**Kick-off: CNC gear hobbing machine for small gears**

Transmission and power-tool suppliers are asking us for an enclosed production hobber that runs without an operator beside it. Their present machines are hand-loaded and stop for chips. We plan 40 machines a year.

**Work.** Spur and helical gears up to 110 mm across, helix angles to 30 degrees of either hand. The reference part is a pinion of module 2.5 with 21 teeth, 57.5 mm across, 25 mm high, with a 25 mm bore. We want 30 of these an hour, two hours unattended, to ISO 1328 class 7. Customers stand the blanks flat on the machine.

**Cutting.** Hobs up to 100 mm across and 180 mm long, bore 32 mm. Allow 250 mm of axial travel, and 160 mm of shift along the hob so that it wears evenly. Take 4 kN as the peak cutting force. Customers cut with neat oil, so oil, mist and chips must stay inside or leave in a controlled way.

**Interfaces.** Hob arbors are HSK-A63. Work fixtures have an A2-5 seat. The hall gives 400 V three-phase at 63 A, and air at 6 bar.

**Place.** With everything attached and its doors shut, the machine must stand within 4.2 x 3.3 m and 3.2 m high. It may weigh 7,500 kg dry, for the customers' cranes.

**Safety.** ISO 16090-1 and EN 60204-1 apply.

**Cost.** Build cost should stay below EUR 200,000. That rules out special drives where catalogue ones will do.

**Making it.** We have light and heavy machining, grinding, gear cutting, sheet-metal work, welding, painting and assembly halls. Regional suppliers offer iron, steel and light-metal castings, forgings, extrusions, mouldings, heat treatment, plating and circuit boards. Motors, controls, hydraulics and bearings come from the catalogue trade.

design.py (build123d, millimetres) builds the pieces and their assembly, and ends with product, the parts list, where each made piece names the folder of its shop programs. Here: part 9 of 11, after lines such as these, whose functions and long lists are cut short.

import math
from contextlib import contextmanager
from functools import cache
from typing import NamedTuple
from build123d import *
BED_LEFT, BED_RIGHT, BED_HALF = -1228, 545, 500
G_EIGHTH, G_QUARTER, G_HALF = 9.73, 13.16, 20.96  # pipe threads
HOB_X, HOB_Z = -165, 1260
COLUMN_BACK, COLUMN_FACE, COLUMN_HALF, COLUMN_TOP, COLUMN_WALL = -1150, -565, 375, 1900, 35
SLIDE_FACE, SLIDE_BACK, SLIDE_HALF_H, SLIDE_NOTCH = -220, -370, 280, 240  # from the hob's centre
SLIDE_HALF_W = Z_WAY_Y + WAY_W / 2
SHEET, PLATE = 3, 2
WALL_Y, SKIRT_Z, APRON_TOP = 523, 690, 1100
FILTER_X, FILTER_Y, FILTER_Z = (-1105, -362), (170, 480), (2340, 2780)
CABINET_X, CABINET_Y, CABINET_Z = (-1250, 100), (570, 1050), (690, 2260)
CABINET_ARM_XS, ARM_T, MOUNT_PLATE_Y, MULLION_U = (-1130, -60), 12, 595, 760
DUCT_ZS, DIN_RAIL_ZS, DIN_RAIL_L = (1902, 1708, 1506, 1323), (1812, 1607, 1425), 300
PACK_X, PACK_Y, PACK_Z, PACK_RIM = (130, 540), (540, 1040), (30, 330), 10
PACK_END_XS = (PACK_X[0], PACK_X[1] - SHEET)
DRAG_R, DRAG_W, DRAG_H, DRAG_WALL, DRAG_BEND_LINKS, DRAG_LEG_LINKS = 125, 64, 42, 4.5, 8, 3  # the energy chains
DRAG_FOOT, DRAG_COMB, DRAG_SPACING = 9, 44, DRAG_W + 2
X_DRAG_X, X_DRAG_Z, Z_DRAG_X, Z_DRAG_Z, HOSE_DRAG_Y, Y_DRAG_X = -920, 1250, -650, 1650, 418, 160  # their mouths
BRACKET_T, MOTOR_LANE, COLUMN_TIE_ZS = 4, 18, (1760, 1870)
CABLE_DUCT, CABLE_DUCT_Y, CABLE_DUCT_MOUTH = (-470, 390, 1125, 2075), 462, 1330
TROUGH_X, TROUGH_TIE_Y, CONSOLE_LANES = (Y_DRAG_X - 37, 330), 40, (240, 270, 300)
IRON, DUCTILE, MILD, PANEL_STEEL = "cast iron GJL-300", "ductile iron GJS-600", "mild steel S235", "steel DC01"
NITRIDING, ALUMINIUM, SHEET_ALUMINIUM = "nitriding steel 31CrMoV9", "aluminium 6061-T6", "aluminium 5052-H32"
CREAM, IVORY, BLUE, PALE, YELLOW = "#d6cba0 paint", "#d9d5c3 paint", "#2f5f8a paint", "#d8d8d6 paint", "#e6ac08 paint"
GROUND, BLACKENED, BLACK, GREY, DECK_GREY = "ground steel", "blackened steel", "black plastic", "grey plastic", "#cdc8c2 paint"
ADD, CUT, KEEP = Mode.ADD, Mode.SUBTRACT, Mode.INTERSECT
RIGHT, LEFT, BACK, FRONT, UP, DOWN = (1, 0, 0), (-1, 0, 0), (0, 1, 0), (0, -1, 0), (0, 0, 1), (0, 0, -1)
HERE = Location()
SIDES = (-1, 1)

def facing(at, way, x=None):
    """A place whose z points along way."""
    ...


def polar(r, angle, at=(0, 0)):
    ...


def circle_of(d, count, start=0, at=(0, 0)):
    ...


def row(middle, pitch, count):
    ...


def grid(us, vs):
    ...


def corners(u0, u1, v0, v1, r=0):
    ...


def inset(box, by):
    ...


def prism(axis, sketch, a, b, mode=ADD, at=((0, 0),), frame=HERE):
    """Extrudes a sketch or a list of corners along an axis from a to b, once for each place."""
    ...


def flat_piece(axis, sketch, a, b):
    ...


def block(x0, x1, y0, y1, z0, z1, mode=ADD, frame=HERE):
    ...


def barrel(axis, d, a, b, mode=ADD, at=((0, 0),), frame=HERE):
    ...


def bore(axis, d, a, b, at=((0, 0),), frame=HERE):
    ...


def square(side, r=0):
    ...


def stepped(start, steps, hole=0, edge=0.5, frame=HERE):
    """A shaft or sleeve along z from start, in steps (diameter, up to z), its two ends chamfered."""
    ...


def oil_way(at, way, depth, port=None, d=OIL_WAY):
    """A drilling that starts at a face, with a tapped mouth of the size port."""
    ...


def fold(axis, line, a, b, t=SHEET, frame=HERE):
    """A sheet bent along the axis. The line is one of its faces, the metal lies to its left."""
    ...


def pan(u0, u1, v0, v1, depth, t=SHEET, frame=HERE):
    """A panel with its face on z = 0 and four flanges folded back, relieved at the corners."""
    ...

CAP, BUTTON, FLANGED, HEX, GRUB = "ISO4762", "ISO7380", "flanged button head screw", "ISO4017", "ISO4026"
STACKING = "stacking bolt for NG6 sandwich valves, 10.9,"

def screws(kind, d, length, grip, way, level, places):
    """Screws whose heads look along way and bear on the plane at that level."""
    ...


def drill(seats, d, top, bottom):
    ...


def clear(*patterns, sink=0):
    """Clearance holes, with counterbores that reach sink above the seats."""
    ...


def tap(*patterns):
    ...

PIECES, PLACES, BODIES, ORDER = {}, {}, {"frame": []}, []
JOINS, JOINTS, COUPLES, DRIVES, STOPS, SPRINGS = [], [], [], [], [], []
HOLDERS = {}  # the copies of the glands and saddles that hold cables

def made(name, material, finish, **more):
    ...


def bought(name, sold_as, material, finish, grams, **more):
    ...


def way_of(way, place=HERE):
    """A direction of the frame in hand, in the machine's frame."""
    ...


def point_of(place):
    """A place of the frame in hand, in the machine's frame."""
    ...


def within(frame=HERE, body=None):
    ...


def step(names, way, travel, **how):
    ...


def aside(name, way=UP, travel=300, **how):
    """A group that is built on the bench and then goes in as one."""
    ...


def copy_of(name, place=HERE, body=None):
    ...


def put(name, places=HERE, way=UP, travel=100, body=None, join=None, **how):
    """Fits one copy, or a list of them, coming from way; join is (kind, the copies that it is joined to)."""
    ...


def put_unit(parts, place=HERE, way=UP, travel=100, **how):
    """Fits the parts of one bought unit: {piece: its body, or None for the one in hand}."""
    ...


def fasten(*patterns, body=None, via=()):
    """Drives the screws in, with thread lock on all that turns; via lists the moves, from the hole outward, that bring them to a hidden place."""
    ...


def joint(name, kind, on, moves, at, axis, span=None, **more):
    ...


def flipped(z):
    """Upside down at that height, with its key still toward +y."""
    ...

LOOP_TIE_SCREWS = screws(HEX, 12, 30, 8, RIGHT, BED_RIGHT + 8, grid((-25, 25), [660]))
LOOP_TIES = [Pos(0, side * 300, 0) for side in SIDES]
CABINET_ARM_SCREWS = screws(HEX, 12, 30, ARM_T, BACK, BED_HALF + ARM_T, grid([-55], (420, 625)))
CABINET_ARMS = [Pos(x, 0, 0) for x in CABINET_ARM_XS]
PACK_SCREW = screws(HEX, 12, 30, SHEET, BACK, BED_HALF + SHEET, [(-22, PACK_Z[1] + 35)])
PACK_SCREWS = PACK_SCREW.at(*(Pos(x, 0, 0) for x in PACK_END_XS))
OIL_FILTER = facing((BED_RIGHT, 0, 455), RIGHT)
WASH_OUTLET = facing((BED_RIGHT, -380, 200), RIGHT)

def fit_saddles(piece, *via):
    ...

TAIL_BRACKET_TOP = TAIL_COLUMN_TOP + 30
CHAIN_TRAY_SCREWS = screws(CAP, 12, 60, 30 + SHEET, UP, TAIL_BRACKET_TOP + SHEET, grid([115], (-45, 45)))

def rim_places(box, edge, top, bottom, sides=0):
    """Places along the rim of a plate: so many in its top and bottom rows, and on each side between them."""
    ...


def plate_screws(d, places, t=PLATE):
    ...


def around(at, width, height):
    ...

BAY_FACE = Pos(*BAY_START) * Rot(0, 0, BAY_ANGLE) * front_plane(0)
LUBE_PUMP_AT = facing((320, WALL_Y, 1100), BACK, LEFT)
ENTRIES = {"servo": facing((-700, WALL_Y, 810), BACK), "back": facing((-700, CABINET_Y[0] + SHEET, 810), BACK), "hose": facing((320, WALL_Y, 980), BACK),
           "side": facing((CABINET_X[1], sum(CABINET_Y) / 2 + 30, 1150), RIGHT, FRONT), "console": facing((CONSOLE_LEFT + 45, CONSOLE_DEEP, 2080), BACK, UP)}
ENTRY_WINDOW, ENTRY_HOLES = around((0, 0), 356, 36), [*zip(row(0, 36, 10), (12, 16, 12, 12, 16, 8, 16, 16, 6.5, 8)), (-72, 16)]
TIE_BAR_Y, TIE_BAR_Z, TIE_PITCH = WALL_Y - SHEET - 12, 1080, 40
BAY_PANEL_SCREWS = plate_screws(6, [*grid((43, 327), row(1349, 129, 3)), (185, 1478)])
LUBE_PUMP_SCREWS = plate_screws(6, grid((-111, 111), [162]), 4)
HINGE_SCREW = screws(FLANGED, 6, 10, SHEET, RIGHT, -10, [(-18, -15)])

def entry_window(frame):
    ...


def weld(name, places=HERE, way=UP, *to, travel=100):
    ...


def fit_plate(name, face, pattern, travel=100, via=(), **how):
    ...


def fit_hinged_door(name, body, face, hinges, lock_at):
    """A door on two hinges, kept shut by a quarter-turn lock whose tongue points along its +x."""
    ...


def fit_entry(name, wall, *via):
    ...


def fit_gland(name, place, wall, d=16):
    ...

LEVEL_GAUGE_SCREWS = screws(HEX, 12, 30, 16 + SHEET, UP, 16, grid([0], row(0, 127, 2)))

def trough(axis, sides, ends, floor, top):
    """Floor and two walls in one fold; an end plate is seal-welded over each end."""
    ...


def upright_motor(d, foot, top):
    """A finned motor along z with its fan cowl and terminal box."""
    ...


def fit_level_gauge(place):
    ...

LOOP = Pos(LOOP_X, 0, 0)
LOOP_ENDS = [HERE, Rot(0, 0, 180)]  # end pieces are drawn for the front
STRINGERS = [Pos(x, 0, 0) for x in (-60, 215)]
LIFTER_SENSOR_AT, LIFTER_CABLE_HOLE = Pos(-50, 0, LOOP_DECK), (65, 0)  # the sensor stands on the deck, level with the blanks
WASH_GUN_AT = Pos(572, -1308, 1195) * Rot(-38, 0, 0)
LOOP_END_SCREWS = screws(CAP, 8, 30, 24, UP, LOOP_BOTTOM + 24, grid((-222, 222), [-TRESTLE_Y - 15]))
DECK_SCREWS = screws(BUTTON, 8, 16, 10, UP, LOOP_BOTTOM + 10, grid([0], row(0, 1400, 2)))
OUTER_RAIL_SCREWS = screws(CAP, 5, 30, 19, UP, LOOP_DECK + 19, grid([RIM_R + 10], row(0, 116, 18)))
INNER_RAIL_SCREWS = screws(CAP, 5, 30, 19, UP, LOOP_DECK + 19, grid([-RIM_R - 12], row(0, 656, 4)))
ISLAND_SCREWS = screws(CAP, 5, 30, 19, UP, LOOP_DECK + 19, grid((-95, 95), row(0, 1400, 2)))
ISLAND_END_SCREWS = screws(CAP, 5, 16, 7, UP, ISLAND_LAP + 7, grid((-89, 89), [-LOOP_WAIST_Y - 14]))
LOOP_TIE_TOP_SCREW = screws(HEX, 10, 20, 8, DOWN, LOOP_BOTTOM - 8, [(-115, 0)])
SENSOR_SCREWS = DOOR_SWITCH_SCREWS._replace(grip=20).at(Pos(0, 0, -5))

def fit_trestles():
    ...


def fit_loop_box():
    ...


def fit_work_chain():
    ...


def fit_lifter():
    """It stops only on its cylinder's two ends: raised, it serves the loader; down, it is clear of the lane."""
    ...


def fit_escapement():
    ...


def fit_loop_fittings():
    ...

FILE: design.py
def fit_work_conveyor():
    put("Oil filter", OIL_FILTER, RIGHT)
    elbow = put("Hose elbow", WASH_OUTLET, RIGHT)
    with within(LOOP), aside("work conveyor", RIGHT, 600):
        fit_trestles()
        fit_plate("Loop deck", HERE, DECK_SCREWS.at(*STRINGERS))
        for end in LOOP_ENDS:
            fit_plate("Loop end", end, LOOP_END_SCREWS)
        fit_work_chain()
        fit_plate("Outer guide rail", HERE, OUTER_RAIL_SCREWS)
        fit_plate("Inner guide rail", HERE, INNER_RAIL_SCREWS)
        fit_plate("Island", HERE, ISLAND_SCREWS)
        for end in LOOP_ENDS:
            fit_plate("Island end", end, ISLAND_END_SCREWS)
        put("Loop tie", LOOP_TIES, DOWN)
        fasten(LOOP_TIE_TOP_SCREW.at(*LOOP_TIES))
        fit_lifter()
        fit_loop_fittings()
    fasten(LOOP_TIE_SCREWS.at(*LOOP_TIES))
    with within(LOOP):
        through_panel = [(0, 0, 60), (-20, -250, 0), (0, 0, 160), (0, -500, 0)]
        fit_plate("Blank sensor", LIFTER_SENSOR_AT, SENSOR_SCREWS, via=through_panel, path=through_panel)
        fit_escapement()
        fit_loop_box()
    fit_plate("Bay access panel", BAY_FACE, BAY_PANEL_SCREWS, 300)
    wash_hose = put("Wash hose", way=None, in_place="threaded", join=("press", elbow))
    put("Hose clip", WASH_OUTLET * facing((-20, 0, 22), LEFT), None, along=wash_hose, join=("clamp", wash_hose))
    put("Hose clip", WASH_GUN_AT * Pos(0, 0, -16), way_of(UP, WASH_GUN_AT), 30, join=("clamp", wash_hose))
    JOINS.append([wash_hose, put("Wash gun", WASH_GUN_AT, way_of(UP, WASH_GUN_AT), 35), "press"])


# ======== Control cabinet and hydraulic unit ========

def rear_plane(y):
    """A frame on a face that looks to the rear: x to the viewer's right, y up, z out."""
    return facing((0, y, 0), BACK, LEFT)


CABINET = (-CABINET_X[1], -CABINET_X[0], *CABINET_Z)
CABINET_FACE, MOUNT_FACE = rear_plane(CABINET_Y[1]), rear_plane(MOUNT_PLATE_Y)
CABINET_FLOOR = CABINET_Z[0] + SHEET
MOUNT_PLATE = inset(CABINET, 55)
CABINET_DOORS = {"Wide": (CABINET[0] + 40, MULLION_U - 2), "Narrow": (MULLION_U + 2, CABINET[1] - 40)}
CABINET_DOOR_Z, CABINET_LOCK_Z = (CABINET_Z[0] + 30, CABINET_Z[1] - 30), sum(CABINET_Z) / 2
CABINET_HINGES = {name: [facing((-u, CABINET_Y[1] + 13, z), way, BACK) for z in row(CABINET_LOCK_Z, 1100, 2)]
                  for name, u, way in (("Wide", CABINET[0] + 29, UP), ("Narrow", CABINET[1] - 29, DOWN))}
CABINET_LOCKS = {name: Pos(MULLION_U + side * 50, CABINET_LOCK_Z, 24) * Rot(0, 0, 90 + side * 90) for name, side in zip(CABINET_DOORS, SIDES)}
CABINET_FAN_AT = facing((CABINET_X[0], sum(CABINET_Y) / 2 + 60, 950), LEFT, FRONT)
CABINET_VENT_AT = facing((CABINET_X[1], sum(CABINET_Y) / 2 + 60, 2050), RIGHT)
MAIN_SWITCH_AT, MAIN_SWITCH_BODY, MAIN_SWITCH_DEPTH = facing((CABINET_X[0], sum(CABINET_Y) / 2, 1800), LEFT, FRONT), 66, 75
GLAND_Y = MOUNT_PLATE_Y + 40
SUPPLY_GLAND_AT, BELT_GLAND_AT, PUMP_GLAND_AT = (facing((CABINET_X[0], GLAND_Y, z), LEFT) for z in (2190, 1520, 1570))
ROOF_GLAND_AT = Pos(FILTER_X[0] + 60, GLAND_Y + 40, CABINET_Z[1])
RELAY_BOARD, RELAY_BOARD_R, BOARD_T, CARRIER_T = around((0, 0), 320, 90), 2, 1.6, 10
CARRIER_WINDOWS = [(-146, 140, 34.5, 41.5), (-146, 140, -6, 29.5), (-8, 23, -40, -29)]
RELAY_OUTPUTS = {  # amps at 24 V, in the order of the board's terminals
    "CLAMP": 1.25, "UNCLAMP": 1.25, "QUILL_IN": 1.25, "QUILL_OUT": 1.25, "TAIL_DOWN": 1.25, "TAIL_UP": 1.25, "LOADER_UP": 1.25, "LOADER_DOWN": 1.25,
    "TOOL_RELEASE": 1.25, "GRIPPERS": 0.1, "LIFTER": 0.1, "Z_BRAKE": 1, "LAMP": 0.6, "RED": 0.1, "AMBER": 0.1, "GREEN": 0.1,
}
MAIN_BREAKER_AT, CONTROL_RACK_AT, RELAY_BOARD_AT = Pos(596, 2076), Pos(192, 1089), Pos(120, 1590, CARRIER_T)
TRANSFORMER_AT, REACTOR_AT = (Pos(x, 860, CABINET_FLOOR) for x in (-70, -620))
WIRING_DUCT_L, DUCT_SLOTS = 600, row(0, 20, 29)
WIRING_DUCTS = [*(Pos(308, z) for z in DUCT_ZS[:3]), *(Pos(u, DUCT_ZS[3]) for u in (270, 872)), Pos(630, DUCT_ZS[3] + 322) * Rot(0, 0, 90)]
RAIL_ROWS = [(190, 2020, [("Control supply", 0)]),
             (135, DIN_RAIL_ZS[0], [("Fuse holder", u) for u in (-130, -20, *row(71, 22, 4))]),
             (436, DIN_RAIL_ZS[0], [("Motor contactor", -21), ("Interface relay", 24), ("Interface relay", 44), ("Fuse holder", 77), ("Safety relay", 121)]),
             (445, DIN_RAIL_ZS[1], [*zip(("Fuse holder", "Fuse holder", "Socket breaker"), row(-120, 19, 3)), ("Signal terminals", 30)]),
             (135, DIN_RAIL_ZS[2], [("Interface relay", -138), ("Interface relay", -100)]),
             (830, DIN_RAIL_ZS[0], [*(("Motor breaker", u) for u in row(-30, 46, 5)), ("Main contactor", 118)]),
             (830, DIN_RAIL_ZS[1], [("Motor contactor", u) for u in row(-30, 46, 5)]),
             (830, DIN_RAIL_ZS[2], [("Signal terminals", 0)]),
             (830, 1990, [("Supply terminals", -50)])]  # a rail's middle, and what sits where on it
RAIL_DEVICES = {  # sold as, finish, grams, width, height, depth, poles
    "Control supply": ("power supply 400 V to 24 V 20 A", "#1c86b4 paint", 2400, 250, 130, 115, 1),
    "Fuse holder": ("fuse holder 10 x 38 with fuse, 2 to 6 A", "#55565a plastic", 60, 18, 78, 58, 1),  # 2 A before the transformer and on 230 V, else 6 A
    "Socket breaker": ("residual current breaker with overload trip (RCBO) 230 V 2 A, 30 mA, line and neutral", "#d4d4d0 plastic", 120, 18, 86, 68, 2),
    "Motor contactor": ("motor contactor 400 V 9 A, coil 24 V", "#d4d4d0 plastic", 260, 45, 70, 75, 3),
    "Main contactor": ("line contactor 400 V 65 A, coil 24 V", "#d4d4d0 plastic", 900, 55, 114, 130, 3),
    "Motor breaker": ("motor protection breaker 400 V, 0.6 to 4 A", "#d4d4d0 plastic", 290, 45, 90, 76, 3),
    "Interface relay": ("plug-in relay 24 V 6 A in socket", "#35553c plastic", 70, 16, 76, 62, 1),
    "Safety relay": ("two-channel safety relay 24 V with delayed contacts", "#b58a4a plastic", 320, 45, 84, 110, 1),
    "Signal terminals": ("block of 38 terminals 4 mm2", "#c9c56a plastic", 340, 236, 48, 42, 38),
    "Supply terminals": ("three line terminals and an earth terminal 35 mm2", GREY, 260, 64, 60, 58, 4),
}
AMPLIFIERS = {  # sold as, grams, width, places
    "Servo amplifier": ("two-axis servo amplifier 2 x 3 kW, 600 V link", 6500, 100, (428, 538, 648)),
    "Spindle amplifier": ("spindle amplifier 11 kW, 600 V link", 9500, 150, (783, 943)),
    "Supply amplifier": ("regenerative supply module 30 kW, 400 V", 10500, 150, (1103,)),
}
AMPLIFIER_Z, AMPLIFIER_H = 1085, 380

CABINET_FLOOR_SCREWS = screws(HEX, 10, 20, SHEET, UP, CABINET_FLOOR, grid([-35], (680, 990))).at(*CABINET_ARMS)
MOUNT_PLATE_SCREWS = screws(HEX, 10, 20, SHEET, UP, 0, rim_places(MOUNT_PLATE, 20, 2, 2))
MOUNTING_BOSSES = [MOUNT_FACE * seat * flipped(-SHEET) for seat in MOUNT_PLATE_SCREWS.seats]
BOSS_L, BOSS_SPIGOT = MOUNT_PLATE_Y - CABINET_Y[0] - 2 * SHEET, 20
MULLION_SCREWS = screws(FLANGED, 6, 10, SHEET, UP, 0, grid([MULLION_U], (CABINET_Z[0] + 18, CABINET_Z[1] - 18)))
MAIN_SWITCH_SCREWS = plate_screws(5, grid([0], (-44, 44)), 4)
MAIN_BREAKER_SCREWS = screws(CAP, 5, 16, 10, UP, 10, grid([0], (-80, 80)))
CONTROL_RACK_SCREWS = plate_screws(5, grid((-140, 140), (-195, 195)), SHEET)
AMPLIFIER_SCREWS = plate_screws(5, grid([0], (-AMPLIFIER_H / 2 - 10, AMPLIFIER_H / 2 + 10)), SHEET)
RELAY_BOARD_SCREWS = screws(BUTTON, 4, 16, BOARD_T + CARRIER_T, UP, BOARD_T, rim_places(RELAY_BOARD, 7, 2, 2))
COIL_FOOT_SCREWS = plate_screws(6, [(-80, -65), (80, 65)], SHEET)


def strip_screws(length, t):
    return plate_screws(4, grid((40 - length / 2, length / 2 - 40), [0]), t)


@made("Cabinet arm", MILD, BLUE)
def make_cabinet_arm():
    bottom, top, tip, web, edge, bend = 390, CABINET_Z[0], CABINET_Y[1] - 20, 22, -82, 2.5 * ARM_T + 1
    with BuildPart() as arm:
        fold("z", [(edge, BED_HALF), (web, BED_HALF), (web, BED_HALF + 80)], bottom, top - bend, ARM_T)
        fold("y", [(web, top - 80), (web, top), (edge, top)], BED_HALF + bend, tip, ARM_T)
        prism("x", [(BED_HALF + bend, bottom), (BED_HALF + 80, bottom), (tip, top - 80), (tip, top - bend), (BED_HALF + bend, top - bend)], web - ARM_T, web)
        clear(CABINET_ARM_SCREWS)
        tap(CABINET_FLOOR_SCREWS.at(CABINET_ARMS[0].inverse()))
    return arm.part


@made("Cabinet shell", PANEL_STEEL, BLUE, inside=PALE)
def make_cabinet_shell():
    (left, right), (back, front) = CABINET_X, (CABINET_Y[0], CABINET_Y[1] - SHEET)
    with BuildPart() as shell:
        fold("z", [(left, front), (left, back), (right, back), (right, front)], CABINET_FLOOR, CABINET_Z[1] - SHEET)
        for place in (CABINET_FAN_AT, CABINET_VENT_AT):
            prism("z", square(224), -SHEET, 0, CUT, frame=place)
        prism("z", square(MAIN_SWITCH_BODY + 2, 2), -SHEET, 0, CUT, frame=MAIN_SWITCH_AT)
        tap(MAIN_SWITCH_SCREWS.at(MAIN_SWITCH_AT))
        drill(MOUNTING_BOSSES, BOSS_SPIGOT, BOSS_L + SHEET, BOSS_L)
        drill([SUPPLY_GLAND_AT], 40, 0, -SHEET)
        drill([BELT_GLAND_AT, PUMP_GLAND_AT], 16, 0, -SHEET)
        entry_window(ENTRIES["back"])
        entry_window(ENTRIES["side"])
    return shell.part


def cabinet_plan(z):
    (left, right), (back, front) = CABINET_X, (CABINET_Y[0], CABINET_Y[1] - SHEET)
    prism("z", [(left, front), (left, back, 6), (right, back, 6), (right, front)], z, z + SHEET)


@made("Cabinet floor", PANEL_STEEL, BLUE)
def make_cabinet_floor():
    with BuildPart() as floor:
        cabinet_plan(CABINET_Z[0])
        clear(CABINET_FLOOR_SCREWS)
        tap(COIL_FOOT_SCREWS.at(TRANSFORMER_AT, REACTOR_AT))
    return floor.part


@made("Cabinet roof", PANEL_STEEL, BLUE)
def make_cabinet_roof():
    with BuildPart() as roof:
        cabinet_plan(CABINET_Z[1] - SHEET)
        bore("z", 16, -SHEET, 0, frame=ROOF_GLAND_AT)
    return roof.part


@made("Cabinet front frame", PANEL_STEEL, BLUE)
def make_cabinet_front_frame():
    with BuildPart() as frame:
        block(*CABINET, -SHEET, 0)
        prism("z", corners(*inset(CABINET, 50), 6), -SHEET, 0, CUT)
        clear(MULLION_SCREWS)
        tap(*(HINGE_SCREW.at(*hinges).at(CABINET_FACE.inverse()) for hinges in CABINET_HINGES.values()))
    return frame.part


@made("Cabinet mullion", PANEL_STEEL, BLUE)
def make_cabinet_mullion():
    low, high = CABINET_FLOOR + 3, CABINET_Z[1] - SHEET - 3
    with BuildPart() as mullion:
        fold("x", [(high, -SHEET), (high - 50, -SHEET), (high - 70, 0), (low + 70, 0), (low + 50, -SHEET), (low, -SHEET)], MULLION_U - 25, MULLION_U + 25)
        tap(MULLION_SCREWS)
    return mullion.part


def cabinet_door(name):
    pan(*CABINET_DOORS[name], *CABINET_DOOR_Z, 20.5, PLATE, Pos(0, 0, 24))
    bore("z", 22, -PLATE, 0, frame=CABINET_LOCKS[name])


@made("Wide cabinet door", PANEL_STEEL, BLUE)
def make_wide_cabinet_door():
    with BuildPart() as door:
        cabinet_door("Wide")
    return door.part


@made("Narrow cabinet door", PANEL_STEEL, BLUE)
def make_narrow_cabinet_door():
    with BuildPart() as door:
        cabinet_door("Narrow")
    return door.part


@made("Mounting boss", MILD, PALE)
def make_mounting_boss():
    """Its spigot locates it in the cabinet's back for welding."""
    with BuildPart() as boss:
        stepped(0, [(40, BOSS_L), (BOSS_SPIGOT - 0.2, BOSS_L + SHEET)], 10, 0.3)
    return boss.part


@made("Mounting plate", PANEL_STEEL, PALE)
def make_mounting_plate():
    with BuildPart() as plate:
        prism("z", corners(*MOUNT_PLATE, 5), -SHEET, 0)
        clear(MOUNT_PLATE_SCREWS)
        prism("z", corners(*inset(ENTRY_WINDOW, -10), 10), 0, MOUNT_PLATE_Y - CABINET_Y[0], CUT, frame=MOUNT_FACE.inverse() * ENTRIES["back"])  # clear of the cables
        tap(MAIN_BREAKER_SCREWS.at(MAIN_BREAKER_AT), CONTROL_RACK_SCREWS.at(CONTROL_RACK_AT), RELAY_BOARD_SCREWS.at(RELAY_BOARD_AT),
            strip_screws(WIRING_DUCT_L, 2).at(*WIRING_DUCTS),
            *(strip_screws(DIN_RAIL_L, 1).at(Pos(u, z)) for u, z, _ in RAIL_ROWS),
            *(AMPLIFIER_SCREWS.at(Pos(u, AMPLIFIER_Z)) for *_, places in AMPLIFIERS.values() for u in places))
    return plate.part


for name, (sold_as, finish, grams, *_) in RAIL_DEVICES.items():
    bought(name, f"{sold_as}, with rail clip", "PA6", finish, grams)
for name, (sold_as, grams, *_) in AMPLIFIERS.items():
    bought(name, sold_as, "ABS and aluminium", "#e0b93a plastic", grams)

@bought("Wiring duct", "slotted wiring duct 40 x 80", "PVC", "#c4c4c4 plastic", 240)
def make_wiring_duct():
    length = WIRING_DUCT_L
    with BuildPart() as duct:
        half = [(20, 0), (20, 72), (19.4, 72), (19.4, 76), (20, 76), (20, 78), (18, 78), (18, 2)]
        prism("x", [*half, *((-v, z) for v, z in reversed(half))], -length / 2, length / 2)
        prism("y", corners(-4, 4, 15, 78), -20, 20, CUT, grid(DUCT_SLOTS, [0]))
        clear(strip_screws(length, 2))
    return duct.part


@bought("Duct cover", "snap-on duct cover 40", "PVC", "#dcdcdc plastic", 66)
def make_duct_cover():
    half = [(21.2, 79.5), (21.2, 73), (20, 73), (19.5, 76), (20, 76), (20, 78)]
    return flat_piece("x", [*half, *((-v, z) for v, z in reversed(half))], 1 - WIRING_DUCT_L / 2, WIRING_DUCT_L / 2 - 1)


@bought("Short mounting rail", f"top-hat rail EN 60715, 35 x 7.5 x {DIN_RAIL_L}", "steel", "zinc steel", 108)
def make_mounting_rail():
    half = [(13.5, 0), (13.5, 6.5), (17.5, 6.5), (17.5, 7.5), (12.5, 7.5), (12.5, 1)]
    with BuildPart() as rail:
        prism("x", [*half, *((-v, z) for v, z in reversed(half))], -DIN_RAIL_L / 2, DIN_RAIL_L / 2)
        clear(strip_screws(DIN_RAIL_L, 1))
    return rail.part


def make_rail_device(name):
    *_, width, height, depth, poles = RAIL_DEVICES[name]
    shoulder = 7.5 + 0.7 * depth
    half = [(17.5, 7.5), (17.5, 6.5), (17, 6.5), (17.5, 3), (height / 2, 3), (height / 2, shoulder), (0.35 * height, shoulder), (0.35 * height, 7.5 + depth)]  # clips on a 35 rail
    with BuildPart() as device:
        prism("x", [*half, *((-v, z) for v, z in reversed(half))], -width / 2, width / 2)
        bore("z", 4, shoulder - 6, shoulder, grid(row(0, width / poles, poles), (-0.425 * height, 0.425 * height)))  # terminal screws
    return device.part


def make_amplifier(name):
    width, half = AMPLIFIERS[name][2], AMPLIFIER_H / 2
    with BuildPart() as amplifier:
        prism("z", corners(-width / 2, width / 2, -half - 20, half + 20, 6), 0, SHEET)
        block(-width / 2, width / 2, -half, half, SHEET, 172)
        block(-5, 42, -half + 20, 45, 172, 176)  # plug strip
        prism("z", corners(-3, 40, 60, 115, 3), 170, 172, CUT)  # display
        bore("z", 26, 160, 172, [(-27, 95)])  # link terminals
        clear(AMPLIFIER_SCREWS)
    return amplifier.part


@bought("Control rack", "CNC control rack, six axes, with axis, spindle and I/O modules, 24 V 120 W", "ABS", "#e0b93a plastic", 7200)
def make_control_rack():
    with BuildPart() as rack:
        block(-162, 162, -204, 204, 0, SHEET)
        block(-162, 162, -185, 185, SHEET, 172)
        prism("z", corners(-51, 51, -178, 160), 169, 172, CUT, grid(row(0, 106, 3), [0]))  # modules
        prism("z", corners(-5, 5, -14, 14), 161, 170, CUT, grid(row(0, 53, 6), row(-10, 50, 6)))
        clear(CONTROL_RACK_SCREWS)
    return rack.part


MAIN_SWITCH = "lockable main switch 3-pole 400 V 63 A, flush mounting, IP65"


@bought("Main switch body", MAIN_SWITCH, "PA6-GF30 V0", "#e6c008 plastic", 380)
def make_main_switch_body():
    with BuildPart() as body:
        prism("z", corners(-44, 44, -54, 54, 5), 0, 4)
        prism("z", square(MAIN_SWITCH_BODY, 4), -MAIN_SWITCH_DEPTH, 0)
        stepped(4, [(72, 10)])
        bore("z", 10.1, -30, 10)
        clear(MAIN_SWITCH_SCREWS)
    return body.part


@bought("Main switch handle", MAIN_SWITCH, "PA6-GF30 V0", "#c0281e plastic", 50)
def make_main_switch_handle():
    with BuildPart() as handle:
        stepped(-28, [(10, 10), (62, 18)], edge=1)
        prism("x", [(-30, 18), (30, 18), (27, 42, 6), (-27, 42, 6)], -7, 7)
        bore("x", 8.5, -7, 7, grid(row(0, 16, 3), [29]))  # for padlocks
    return handle.part


@bought("Cabinet door seal", "self-adhesive EPDM foam strip 10 x 5, 9 m", "foam", "black rubber", 70)
def make_cabinet_door_seal():
    """The doors' edges press into it."""
    with BuildPart() as seal:
        prism("z", corners(*inset((CABINET_DOORS["Wide"][0], CABINET_DOORS["Narrow"][1], *CABINET_DOOR_Z), -2), 4), 0, 5)
        for door in CABINET_DOORS.values():
            block(*inset((*door, *CABINET_DOOR_Z), 8), 0, 5, CUT)
    return seal.part


@bought("Main breaker", "main breaker 3-pole 400 V 63 A", "BMC", BLACK, 1300)
def make_main_breaker():
    with BuildPart() as breaker:
        block(-38, 38, -90, 90, 0, 10)
        block(-38, 38, -70, 70, 10, 70)
        block(-22, 22, -25, 25, 70, 76)
        block(-6, 6, 2, 14, 76, 94)
        bore("z", 12, 45, 70, grid(row(0, 25, 3), (-58, 58)))
        clear(MAIN_BREAKER_SCREWS)
    return breaker.part


@made("Relay board", "FR4", "#4f8a3c paint")
def make_relay_board():
    with BuildPart() as board:
        prism("z", corners(*RELAY_BOARD, RELAY_BOARD_R), 0, BOARD_T)
        clear(RELAY_BOARD_SCREWS)
    return board.part


@made("Board carrier", "acetal (POM)", "#4f8a3c plastic")
def make_board_carrier():
    """The board lies on it; windows clear the pins of the terminals, the relays and the header."""
    with BuildPart() as carrier:
        prism("z", corners(*inset(RELAY_BOARD, -5), 5), -CARRIER_T, 0)
        for window in CARRIER_WINDOWS:
            prism("z", corners(*window, 3), -CARRIER_T, 0, CUT)
        clear(RELAY_BOARD_SCREWS)
    return carrier.part


def wound_core(height, coils):
    with BuildPart() as unit:
        prism("z", corners(-95, 95, -78, 78, 4), 0, SHEET)
        block(-90, 90, -30, 30, SHEET, height)
        prism("z", corners(-75 / coils, 75 / coils, -52, 52, 12), 30, height - 28, at=grid(row(0, 60, coils), [0]))
        block(-60, 60, -12, 12, height, height + 20)  # terminals
        clear(COIL_FOOT_SCREWS)
    return unit.part


@bought("Control transformer", "control transformer 400 / 230 V, 800 VA", "steel and copper", "grey paint", 12000)
def make_control_transformer():
    return wound_core(140, 1)


@bought("Line reactor", "three-phase line reactor 400 V 63 A", "steel and copper", "#8a8578 paint", 11000)
def make_line_reactor():
    return wound_core(130, 3)


def filter_grille(depth):
    with BuildPart() as grille:
        prism("z", square(255, 6), 0, 12)
        prism("z", corners(-105, 105, -4, 4), 4, 12, CUT, grid([0], row(0, 18, 12)))
        prism("z", square(224), -25, 0)
        prism("y", [(-112.5, -SHEET), (112.5, -SHEET), (112, -10), (-112, -10)], -20, 20)  # snap catches
        barrel("z", 170, -depth, -20)
    return grille.part


@bought("Cabinet fan", "snap-in filter fan 255, 180 m3/h, 230 V 35 W", "ABS", "#d4d4d0 plastic", 1800)
def make_cabinet_fan():
    return filter_grille(48)


@bought("Cabinet vent", "snap-in outlet filter 255", "ABS", "#d4d4d0 plastic", 550)
def make_cabinet_vent():
    return filter_grille(24)


PACK_LID_TOP = PACK_Z[1] + 10
PACK_PUMP_AT, PACK_FILTER_AT, MANIFOLD_AT = (Pos(x, y, PACK_LID_TOP) for x, y in ((435, 880), (460, 650), (230, 815)))
PACK_GAUGE_AT = rear_plane(PACK_Y[1]) * Pos(-220, PACK_Z[1] - 110)
MANIFOLD_W, MANIFOLD_L, MANIFOLD_H, GALLERY_Z = 80, 310, 80, 14
VALVES = [Pos(0, y, MANIFOLD_H) for y in row(0, 50, 5)]
PACK_LID_SCREWS = screws(HEX, 10, 20, 10, UP, PACK_LID_TOP, rim_places((*PACK_X, *PACK_Y), 16, 2, 2))
PACK_PUMP_SCREWS = screws(HEX, 10, 20, 10, UP, 10, circle_of(205, 4, 45))
PACK_FILTER_SCREWS = screws(HEX, 10, 20, 10, UP, 10, grid([0], (-63, 63)))
MANIFOLD_SCREWS = screws(CAP, 8, 80, 70, UP, 70, grid([0], (-140, 140)))
VALVE_SCREWS = screws(CAP, 5, 30, 22, UP, 22, [*grid([-20.25], (-15.5, 15.5)), *grid([20.25], (-16.25, 16.25))])  # NG6 subplate
VALVE_PORTS = [(1.25, -10.4), (-7.55, 0), (1.25, 10.4), (9.95, 0)]  # P, A, T, B
STACK_H = 120
STACK_SCREWS = VALVE_SCREWS._replace(kind=STACKING, length=VALVE_SCREWS.length + STACK_H, grip=VALVE_SCREWS.grip + STACK_H)
PRESSURE_PORT, TANK_PORT = (-14, MANIFOLD_L / 2, GALLERY_Z), (16, -MANIFOLD_L / 2, GALLERY_Z)
PUMP_OUTLET, WORK_PORT_ZS = (-20, 98, 18), row(MANIFOLD_H / 2, -24, 2)


@made("Hydraulic tank", PANEL_STEEL, BLUE)
def make_hydraulic_tank():
    with BuildPart() as tank:
        trough("x", PACK_Y, PACK_X, PACK_Z[0], PACK_Z[1] - PACK_RIM)
        clear(LEVEL_GAUGE_SCREWS.at(PACK_GAUGE_AT))
    return tank.part


@made("Hydraulic tank rim", MILD, BLUE)
def make_hydraulic_tank_rim():
    with BuildPart() as rim:
        block(*PACK_X, *PACK_Y, PACK_Z[1] - PACK_RIM, PACK_Z[1])
        prism("z", corners(*inset((*PACK_X, *PACK_Y), 28), 15), *PACK_Z, CUT)
        tap(PACK_LID_SCREWS)
    return rim.part


@made("Hydraulic tank end", PANEL_STEEL, BLUE)
def make_hydraulic_tank_end():
    """It runs on down to the floor as two feet, and forward as an ear that is bolted to the bed."""
    with BuildPart() as end:
        prism("x", corners(*PACK_Y, 0, PACK_Z[1] - PACK_RIM), 0, SHEET)
        prism("x", corners(PACK_Y[0] + 100, PACK_Y[1] - 100, -20, 20, 10), 0, SHEET, CUT)
        fold("z", [(-42, BED_HALF), (SHEET, BED_HALF), (SHEET, PACK_Y[0])], PACK_Z[1] - 90, PACK_Z[1] + 55)
        clear(PACK_SCREW)
    return end.part


@made("Hydraulic tank lid", MILD, BLUE)
def make_hydraulic_tank_lid():
    with BuildPart() as lid:
        prism("z", corners(*PACK_X, *PACK_Y, 4), PACK_Z[1], PACK_LID_TOP)
        bore("z", 130, -10, 0, frame=PACK_PUMP_AT)
        bore("z", 89, -10, 0, frame=PACK_FILTER_AT)
        clear(PACK_LID_SCREWS)
        tap(PACK_PUMP_SCREWS.at(PACK_PUMP_AT), PACK_FILTER_SCREWS.at(PACK_FILTER_AT), MANIFOLD_SCREWS.at(MANIFOLD_AT))
    return lid.part


@bought("Hydraulic pump", "tank-top pressure-compensated vane pump with relief valve and pressure switch, 12 L/min at 50 bar, 1.5 kW, 400 V", "aluminium and steel", "grey paint", 21000)
def make_hydraulic_pump():
    with BuildPart() as pump:
        stepped(-280, [(60, -230), (22, -190), (90, -95), (128, 1)], edge=1)
        prism("z", square(175, 15), 0, 10)
        block(PUMP_OUTLET[0], 20, 70, 112, 0, 34)  # outlet and relief valve
        barrel("x", 24, 20, 55, at=[PUMP_OUTLET[1:]])  # pressure switch
        upright_motor(176, 10, 300)
        clear(PACK_PUMP_SCREWS)
    return pump.part


@bought("Return filter", "return filter with filler and breather, 60 L/min, G3/4", "aluminium and PA6", "aluminium", 900)
def make_return_filter():
    with BuildPart() as unit:
        stepped(-105, [(83, 0), (101, 70)], edge=3)
        prism("z", corners(-14, 14, -76, 76, 12), 0, 10)
        clear(PACK_FILTER_SCREWS)
    return unit.part


@made("Valve manifold", ALUMINIUM, "aluminium")
def make_valve_manifold():
    """P and T slant down to a gallery each; A and B come out at the side, one over the other. The last valve uses A alone."""
    p, a, t, b = VALVE_PORTS
    with BuildPart() as manifold:
        block(*around((0, 0), MANIFOLD_W, MANIFOLD_L), 0, MANIFOLD_H)
        for mouth, way in ((PRESSURE_PORT, FRONT), (TANK_PORT, BACK)):
            oil_way(mouth, way, MANIFOLD_L - 35, G_QUARTER, 10)
        for y in (valve.position.Y for valve in VALVES):
            for (u, v), (x, _, z) in ((p, PRESSURE_PORT), (t, TANK_PORT)):
                way = Vector(x - u, 0, z - MANIFOLD_H)
                bore("z", 6, -2, way.length, frame=facing((u, y + v, MANIFOLD_H), tuple(way.normalized()), BACK))
            for (u, v), z in zip((a, b)[:1 + (y < VALVES[-1].position.Y)], WORK_PORT_ZS):
                oil_way((u, y + v, MANIFOLD_H), DOWN, MANIFOLD_H - z, d=6)
                oil_way((-MANIFOLD_W / 2, y + v, z), RIGHT, MANIFOLD_W / 2 + u + 4, G_EIGHTH, 7)
        clear(MANIFOLD_SCREWS, sink=10)
        tap(VALVE_SCREWS.at(*VALVES))
    return manifold.part


@bought("Sandwich valves", "NG6 sandwich valves, stack of three: pressure reducing in P, double pilot check, double throttle check", "cast iron", "grey paint", 2900)
def make_sandwich_valves():
    """Set to 20 bar for the quill and 25 for the tailstock. The checks hold collet, quill and swivel clamp when the power fails."""
    with BuildPart() as stack:
        for z in range(0, STACK_H, 40):
            prism("x", corners(-22.5, 22.5, z, z + 40, 1), -34, 34)
        barrel("x", 30, 34, 110, at=[(0, 20)])
        barrel("x", 16, -60, 60, at=[(0, STACK_H - 20)])
        clear(STACK_SCREWS.at(Pos(0, 0, STACK_H)))
    return stack.part


@bought("Hydraulic valve", "solenoid spool valve NG6, 4/3, A and B to tank at centre, 24 V 30 W", "cast iron", "black paint", 1950)
def make_hydraulic_valve():
    with BuildPart() as valve:
        block(-32.5, 32.5, -23, 23, 0, 46)
        barrel("x", 44, -106, 106, at=[(0, 23.5)])
        prism("z", square(28, 3), 40, 83, at=grid((-58, 58), [0]))  # plugs
        clear(VALVE_SCREWS, sink=25)
    return valve.part


@bought("Way oil pump", "central lubrication unit 3 L, 15 bar, 230 V 25 W, with an oil-air mixing valve for 30 ml an hour", "aluminium and ABS", "#c9c4b0 plastic", 3200)
def make_way_oil_pump():
    with BuildPart() as pump:
        prism("y", corners(-100, 100, 4, 140, 12), 0, 150)
        block(-120, 120, 150, 174, 0, 4)
        block(-102, 102, 150, 174, 4, 140)
        prism("y", corners(-95, 30, 15, 125, 8), 174, 270)
        barrel("y", 45, 174, 195, at=[(65, 70)])
        clear(LUBE_PUMP_SCREWS)
    return pump.part


def fit_rail(place, devices, travel=100):
    rail = fit_plate("Short mounting rail", place, strip_screws(DIN_RAIL_L, 1), travel, [(0, 0, travel)])
    with within(place):
        for name, along in devices:
            put(name, Pos(along, 0), travel=travel, join=("snap", rail))


def fit_mounting_plate():
    put("Mounting plate")
    for place in WIRING_DUCTS:
        duct = fit_plate("Wiring duct", place, strip_screws(WIRING_DUCT_L, 2), via=[(0, 0, 90)])
        put("Duct cover", place, join=("snap", duct))
    for u, z, devices in RAIL_ROWS:
        fit_rail(Pos(u, z), devices)
    fit_plate("Main breaker", MAIN_BREAKER_AT, MAIN_BREAKER_SCREWS)
    with within(RELAY_BOARD_AT):
        put("Board carrier")
        fit_plate("Relay board", HERE, RELAY_BOARD_SCREWS)
    fit_plate("Control rack", CONTROL_RACK_AT, CONTROL_RACK_SCREWS, via=[(0, 0, 200)])
    for name, (*_, places) in AMPLIFIERS.items():
        for u in places:
            fit_plate(name, Pos(u, AMPLIFIER_Z), AMPLIFIER_SCREWS, 200, [(0, 0, 200)])


def fit_cabinet():
    put("Cabinet arm", CABINET_ARMS, BACK)
    fasten(CABINET_ARM_SCREWS.at(*CABINET_ARMS))
    with aside("cabinet", BACK, 600):
        floor = put("Cabinet floor")
        shell = weld("Cabinet shell", HERE, UP, floor)
        weld("Mounting boss", MOUNTING_BOSSES, BACK, shell, travel=500)
        weld("Cabinet front frame", CABINET_FACE, BACK, floor, shell, weld("Cabinet roof", HERE, UP, shell))
    fasten(CABINET_FLOOR_SCREWS, via=[(0, 0, 60), (0, 450, 0)])
    fit_entry("back", shell, (0, 500, 0))
    with within(MOUNT_FACE):
        with aside("mounting plate", UP, 550):
            fit_mounting_plate()
        fasten(MOUNT_PLATE_SCREWS, via=[(0, 0, 500)])
    for name, place in (("Control transformer", TRANSFORMER_AT), ("Line reactor", REACTOR_AT)):
        put(name, place, path=[(0, 0, 60), (0, 350, 0)])
        fasten(COIL_FOOT_SCREWS.at(place), via=[(0, 0, 170), (0, 350, 0)])
    fit_gland("supply", SUPPLY_GLAND_AT, shell, 40)
    fit_gland("chip belt", BELT_GLAND_AT, shell)
    fit_gland("oil pump", PUMP_GLAND_AT, shell)
    fit_gland("mist filter", ROOF_GLAND_AT, "Cabinet roof-1")
    fit_entry("side", shell)
    with within(MAIN_SWITCH_AT):
        switch = put_unit({"Main switch body": None, "Main switch handle": "main switch"})
        fasten(MAIN_SWITCH_SCREWS)
        joint("main switch", "hinge", "frame", "main switch", (0, 0, 0), UP, (0, 90), holds_by=switch)
    put("Cabinet fan", CABINET_FAN_AT, LEFT, join=("snap", shell))
    put("Cabinet vent", CABINET_VENT_AT, RIGHT, join=("snap", shell))
    put("Cabinet mullion", CABINET_FACE, turn={"at": [-MULLION_U, CABINET_Y[1], CABINET_LOCK_Z], "axis": list(BACK), "angle": 25}, path=[(0, 100, 0)])
    fasten(MULLION_SCREWS.at(CABINET_FACE))
    put("Cabinet door seal", CABINET_FACE, BACK, join=("glue", "Cabinet front frame-1"))
    for name in CABINET_DOORS:
        fit_hinged_door(f"{name} cabinet door", f"{name.lower()} cabinet door", CABINET_FACE, CABINET_HINGES[name], CABINET_FACE * CABINET_LOCKS[name])


def fit_hydraulic_unit():
    with aside("hydraulic unit", BACK, 600):
        tank = put("Hydraulic tank")
        ends = [weld("Hydraulic tank end", Pos(x, 0, 0), out, tank) for x, out in zip(PACK_END_XS, (LEFT, RIGHT))]
        weld("Hydraulic tank rim", HERE, UP, tank, *ends)
        fit_level_gauge(PACK_GAUGE_AT)
        fit_plate("Hydraulic tank lid", HERE, PACK_LID_SCREWS)
        fit_plate("Hydraulic pump", PACK_PUMP_AT, PACK_PUMP_SCREWS, 300)
        fit_plate("Return filter", PACK_FILTER_AT, PACK_FILTER_SCREWS, 150)
        fit_plate("Valve manifold", MANIFOLD_AT, MANIFOLD_SCREWS)
        for valve in VALVES[:-1]:
            put("Sandwich valves", MANIFOLD_AT * valve)
            fit_plate("Hydraulic valve", MANIFOLD_AT * valve * Pos(0, 0, STACK_H), STACK_SCREWS)
        fit_plate("Hydraulic valve", MANIFOLD_AT * VALVES[-1], VALVE_SCREWS)
    for seat, via in zip(PACK_SCREWS.seats, ([(0, 900, 0)], [(0, 0, 200), (700, 0, 0)])):
        fasten(PACK_SCREWS._replace(seats=[seat]), via=via)
    fit_plate("Way oil pump", LUBE_PUMP_AT, LUBE_PUMP_SCREWS)


# ======== Cable ways and energy chains ========

class DragChain(NamedTuple):
    """At its mouth, x points away from the bend and z at the other leg. The far end has its foot outside the loop, or inside."""

    mouth: Location
    body: str
    far_body: str
    mouth_moves: bool = False
    foot_outside: bool = True

    @property
    def far_mouth(self):
        return self.mouth * Pos(0, 0, 2 * DRAG_R) * Rot(180 * self.foot_outside, 0, 0)


DRAG_PITCH = 2 * DRAG_R * math.sin(math.pi / (2 * DRAG_BEND_LINKS))
DRAG_LEG, MOTOR_DRAG_Y = DRAG_LEG_LINKS * DRAG_PITCH, HOSE_DRAG_Y + DRAG_SPACING
TROUGH_FLOOR, COLUMN_TIE_X = TAIL_BRACKET_TOP + SHEET + 2 * DRAG_R, Z_DRAG_X - DRAG_H / 2 - BRACKET_T
DRAG_CHAINS = {"column hoses": DragChain(Pos(X_DRAG_X, HOSE_DRAG_Y, X_DRAG_Z), "frame", "column"),
               "column cables": DragChain(Pos(X_DRAG_X, MOTOR_DRAG_Y, X_DRAG_Z), "frame", "column"),
               "slide": DragChain(facing((Z_DRAG_X + 2 * DRAG_R, HOSE_DRAG_Y, Z_DRAG_Z), LEFT, DOWN), "axial slide", "column", True),
               "work head": DragChain(facing((Y_DRAG_X, 0, TAIL_BRACKET_TOP + SHEET + DRAG_H / 2), UP, BACK), "work head", "frame", True, False)}

DRAG_END_SCREWS = screws(BUTTON, 5, 8, SHEET, UP, SHEET - DRAG_H / 2, grid([14], (-20, 20)))
COLUMN_BRACKET_SCREWS = screws(BUTTON, 8, 16, BRACKET_T, BACK, COLUMN_HALF + BRACKET_T, [(X_DRAG_X + 25, 1570), (Z_DRAG_X - 70, 1660)])
SLIDE_BRACKET_SCREWS = screws(BUTTON, 8, 16, BRACKET_T, BACK, SLIDE_HALF_W + BRACKET_T, grid((-430, -402), [HOB_Z + SLIDE_HALF_H - 22]))
CABLE_DUCT_SCREWS = screws(FLANGED, 6, 10, SHEET, FRONT, WALL_Y - 2 * SHEET, grid(inset(CABLE_DUCT, -20)[:2], [sum(CABLE_DUCT[2:]) / 2]))
ENERGY_CHAIN = f"energy chain {DRAG_W} x {DRAG_H}, radius {DRAG_R}, {DRAG_BEND_LINKS + 2 * DRAG_LEG_LINKS} links, with two end brackets and tie combs"


@bought("Energy chain end", ENERGY_CHAIN, "PA6", BLACK, 30)
def make_energy_chain_end():
    """Two cheeks, a foot, and the comb that the lines are tied to."""
    half, sole = DRAG_W / 2, -DRAG_H / 2
    with BuildPart() as end:
        prism("y", [(0, sole), (28, sole), (28, sole + DRAG_FOOT), (12, -sole), (0, -sole)], -half, half)
        prism("x", corners(-half, half, sole, DRAG_H, 3), 0, 28, KEEP)
        block(0, 28, DRAG_WALL - half, half - DRAG_WALL, sole + DRAG_FOOT, -sole, CUT)
        block(28, DRAG_COMB + 9, -half, half, sole + DRAG_FOOT - 3, sole + DRAG_FOOT)
        prism("z", corners(DRAG_COMB - 11, DRAG_COMB + 9, -2, 2), sole, 0, CUT, grid([0], row(0, 10, 6)))
        clear(DRAG_END_SCREWS, sink=DRAG_FOOT)
    return end.part


def chain_link(r, near, far):
    """Two side plates, round about the pivots, and the bars between them."""
    with BuildPart() as link:
        prism("z", corners(-4.5, 4.5, -1.5, 1.5), -near, near, at=grid([0], row(0, DRAG_H - 2 * DRAG_FOOT + 3, 2)))
        for side in SIDES:
            prism("z", corners(-DRAG_PITCH / 2 - r, DRAG_PITCH / 2 + r, -r, r, r), side * near, side * far)
    return link.part


@bought("Energy chain", ENERGY_CHAIN, "PA6", BLACK, 620)
def make_energy_chain():
    half, ear = DRAG_W / 2, DRAG_H / 2
    leg = [-k * DRAG_PITCH for k in range(DRAG_LEG_LINKS)]
    bend = [polar(DRAG_R, -90 - 180 * k / DRAG_BEND_LINKS, (-DRAG_LEG, DRAG_R)) for k in range(DRAG_BEND_LINKS + 1)]
    pivots = [Vector(x, 0, z) for x, z in (*grid(leg, [0]), *bend, *grid(leg[::-1], [2 * DRAG_R]))]
    end, links = make_energy_chain_end(), (chain_link(ear, half - DRAG_WALL, half - 2), chain_link(ear - 1.5, half - 2, half))  # inner and outer
    with BuildPart() as chain:
        add([facing((a + b) / 2, BACK, tuple((b - a).normalized())) * links[k % 2] for k, (a, b) in enumerate(zip(pivots, pivots[1:]))])
        block(0, DRAG_H, -half, half, -DRAG_H, 2 * DRAG_R + DRAG_H, CUT)
        add(end)
    return chain.part


@made("Chain tray", PANEL_STEEL, CREAM)
def make_chain_tray():
    """The lower legs of the chains roll off on it."""
    near, sole = -DRAG_SPACING / 2 - SHEET, -DRAG_H / 2 - SHEET
    far = DRAG_SPACING - near
    with BuildPart() as tray:
        fold("x", [(near, 5), (near, sole), (far, sole), (far, 5)], -320, DRAG_COMB + 16)
        clear(CHAIN_TRAY_SCREWS.at(DRAG_CHAINS["work head"].mouth.inverse()))
        tap(DRAG_END_SCREWS.at(HERE, Pos(0, DRAG_SPACING)))
    return tray.part


@made("Column chain bracket", MILD, CREAM)
def make_column_chain_bracket():
    """One arm takes the moving ends of the two radial chains, the other the axial chain and the ties of the motor cables."""
    left, right, arm_z, arm_x = X_DRAG_X - 5, X_DRAG_X + 55, X_DRAG_Z + 2 * DRAG_R + DRAG_H / 2, COLUMN_TIE_X + BRACKET_T
    low, root = Z_DRAG_Z - 35, arm_x - 30
    with BuildPart() as bracket:
        prism("y", [(left, arm_z + 20), (right, arm_z + 20), (root, low), (root, 1700), (root - 45, 1700, 10), (left, 1590, 10)], COLUMN_HALF, COLUMN_HALF + BRACKET_T)
        fold("x", [(COLUMN_HALF, arm_z + 20), (COLUMN_HALF, arm_z), (MOTOR_DRAG_Y + 30, arm_z)], left, right, BRACKET_T)
        fold("z", [(root, COLUMN_HALF), (arm_x, COLUMN_HALF), (arm_x, MOTOR_DRAG_Y + MOTOR_LANE + 7)], low, COLUMN_TIE_ZS[1] + 20, BRACKET_T)
        prism("x", corners(-3, 3, -8, 8), COLUMN_TIE_X, arm_x, CUT, grid(row(MOTOR_DRAG_Y - MOTOR_LANE / 2, MOTOR_LANE, 3), COLUMN_TIE_ZS))
        clear(COLUMN_BRACKET_SCREWS)
        tap(DRAG_END_SCREWS.at(DRAG_CHAINS["column hoses"].far_mouth, DRAG_CHAINS["column cables"].far_mouth, DRAG_CHAINS["slide"].far_mouth))
    return bracket.part


@made("Slide chain bracket", MILD, CREAM)
def make_slide_chain_bracket():
    face, root, top = Z_DRAG_X + 2 * DRAG_R + DRAG_H / 2, SLIDE_HALF_W + 30, HOB_Z + SLIDE_HALF_H
    (near, far), low = row(HOSE_DRAG_Y, DRAG_W, 2), top - 45
    with BuildPart() as bracket:
        fold("z", [(face - 62, SLIDE_HALF_W), (face + BRACKET_T, SLIDE_HALF_W), (face + BRACKET_T, root)], low, top, BRACKET_T)
        prism("x", [(root, low), (root + 30, low), (far, Z_DRAG_Z - 55, 10), (far, Z_DRAG_Z, 5), (near, Z_DRAG_Z, 5), (root + 15, top), (root, top)], face, face + BRACKET_T)
        clear(SLIDE_BRACKET_SCREWS)
        tap(DRAG_END_SCREWS.at(DRAG_CHAINS["slide"].mouth))
    return bracket.part


@made("Cable duct", PANEL_STEEL, CREAM)
def make_cable_duct():
    """It keeps the chips from the lines that cross the rear wall. They come in at the left and from below."""
    (left, right, bottom, top), wall = CABLE_DUCT, WALL_Y - 2 * SHEET
    with BuildPart() as duct:
        fold("z", [(left - 32, wall), (left, wall), (left, CABLE_DUCT_Y), (right, CABLE_DUCT_Y), (right, wall), (right + 32, wall)], bottom, top)
        block(left - 32, left + 10, CABLE_DUCT_Y, WALL_Y, bottom, CABLE_DUCT_MOUTH, CUT)
        clear(CABLE_DUCT_SCREWS)
    return duct.part


@made("Cable trough", PANEL_STEEL, CREAM)
def make_cable_trough():
    """It leads from the top of the duct to the work head's chain and toward the console."""
    (left, right), sole, wall = TROUGH_X, TROUGH_FLOOR - SHEET, WALL_Y - SHEET
    with BuildPart() as trough:
        fold("y", [(left, sole + 55), (left, sole), (right, sole), (right, sole + 55)], 0, wall)
        prism("z", corners(left + 12, right - 12, wall - 130, wall + 10, 8), sole, TROUGH_FLOOR, CUT)
        prism("z", corners(-4, 4, -9, 9), sole, TROUGH_FLOOR, CUT, [(x + side * 10, TROUGH_TIE_Y) for x, side in grid(CONSOLE_LANES, SIDES)])
        tap(DRAG_END_SCREWS.at(DRAG_CHAINS["work head"].far_mouth))
    return trough.part


def fit_cable_ways(wall):
    weld("Cable tie bar", Pos(0, 0, TIE_BAR_Z), FRONT, wall)
    weld("Chain tray", DRAG_CHAINS["column hoses"].mouth, FRONT, wall, travel=1100)
    weld("Cable trough", HERE, FRONT, wall)
    put("Cable duct", way=FRONT)
    fasten(CABLE_DUCT_SCREWS)
    fit_saddles("Rear wall")


def fit_energy_chains():
    """They go in from above, before the roof."""
    def put_chain(name, *path):
        chain = DRAG_CHAINS[name]
        HOLDERS[name, "chain"] = [copy_of("Energy chain", chain.mouth, chain.body), copy_of("Energy chain end", chain.far_mouth, chain.far_body)]
        step(HOLDERS[name, "chain"], None, 0, path=[*path, (0, 0, 1100)])

    def screw_chain(name, near, far):
        chain = DRAG_CHAINS[name]
        fasten(DRAG_END_SCREWS.at(chain.mouth), body=chain.body, via=[*near, (0, 0, 1100)])
        fasten(DRAG_END_SCREWS.at(chain.far_mouth), body=chain.far_body, via=[*far, (0, 0, 1100)])

    forward = (0, -DRAG_SPACING, 0)
    put_chain("column cables", (0, 0, 40), (10, -DRAG_SPACING, 0))
    put_chain("column hoses", (10, 0, 40))
    put("Column chain bracket", body="column", path=[(0, 0, 390), forward, (0, 0, 450)])
    fasten(COLUMN_BRACKET_SCREWS, body="column", via=[(0, 0, 800)])
    put("Slide chain bracket", body="axial slide", path=[(130, 0, 0), (0, 0, 900)])
    fasten(SLIDE_BRACKET_SCREWS, body="axial slide", via=[(0, 80, 0), (0, 0, 850)])
    screw_chain("column cables", [(0, 0, 30), (80, 0, 0), forward], [(0, 0, -30), (80, 0, 0), forward])
    screw_chain("column hoses", [(0, 0, 30), (80, 0, 0)], [(0, 0, -30), (80, 0, 0)])
    put_chain("slide")
    screw_chain("slide", [(-120, 0, 0), (0, -60, 0)], [(120, 0, 0), (0, -60, 0)])
    put_chain("work head", (0, -90, 0))
    screw_chain("work head", [(0, 0, 60), (220, 0, 0)], [])


# ======== Cables and hoses: a route lists an end, then free lengths, guide points and holds in turn, then the other end ========

class Lead(NamedTuple):
    """A cable with its cores (net, colour, amps), loose wires if it has no d, or so many hoses side by side."""

    kind: str
    d: float
    cores: tuple = ()
    count: int = 1


def power_cores(amps):
    return ("L1", "brown", amps), ("L2", "black", amps), ("L3", "grey", amps), ("PE", "green-yellow", 0)


def servo_lead(mm2, d, amps, *more):
    encoder = ("DATA+", "white 0.5 mm2", 0.2), ("DATA-", "blue 0.5 mm2", 0.2)
    return Lead(f"{6 + len(more)}x{mm2} screened orange hybrid robot cable", d, (*power_cores(amps), *encoder, *more))


MAIN_HOSE, OIL_HOSE, AIR_HOSE = Lead("black hydraulic hose 13x8", 13), Lead("black hydraulic hose 8x4", 8), Lead("blue PU hose 6x4", 6)
VALVE_CABLE, DATA_CABLE = Lead("2x0.75 black cable", 7, (("", "brown", 1.25), ("0V", "blue", 1.25))), Lead("Cat6", 6.5)
MAINS_CABLE = Lead("3x1.5 grey cable", 7.5, (("L", "brown", 2), ("N", "blue", 2), ("PE", "green-yellow", 0)))
LOCK_CORES = ("S11", "brown", 0.05), ("S12", "white", 0.05), ("S21", "grey", 0.05), ("S22", "pink", 0.05), ("UNLOCK", "red", 0.4), ("0V", "blue", 0.4)
STOP_CORES = ("S31", "black", 0.05), ("S32", "violet", 0.05), ("S41", "yellow", 0.05), ("S42", "green", 0.05)
BAY_CORES = ("S52", "grey", 0.05), ("S62", "white", 0.05)
AMPLIFIER_ROW = [f"{name}-{k}" for name, (*_, places) in AMPLIFIERS.items() for k in range(1, len(places) + 1)]
SAFETY_NETS = [net for net, *_ in (*LOCK_CORES, *STOP_CORES)]
COMMON_NETS = ("PE", "+24V", "DOOR", "QUEUE", "CYCLE", "S52", "S62", *SAFETY_NETS)
IN_DUCT, IN_CHAIN = (("dressed", True), ("in", "Cable duct-1")), (("chain", True),)  # how a run is laid
HOSE_LANES = {"way oil": -23, "release": -14.5, "quill": -3.3, "cutting oil": 15.5}  # across the chains

TIE_XS = range(-760, CABLE_DUCT[0], TIE_PITCH)  # where the cables from the cabinet cross the tie bar
HOSE_LAYER = CABLE_DUCT_Y + 13  # in the duct the hoses lie in front of the cables
OIL_PAIR, AIR_PAIR, AIR_MAIN = OIL_HOSE._replace(count=2), AIR_HOSE._replace(count=2), Lead("blue PU hose 12x8", 12)


def piece_of(copy):
    return copy.rsplit("-", 1)[0]


def place_of(copy):
    return PLACES[piece_of(copy)][int(copy.rsplit("-", 1)[1]) - 1]


def end_on(copy, by, mouth, **more):
    """An end at a place in the piece's own frame: z is the way out, x the row of its pins."""
    place = place_of(copy) * mouth
    return {"on": copy, "by": by, "at": point_of(place), "out": way_of(UP, place), "row": way_of(RIGHT, place), **more}
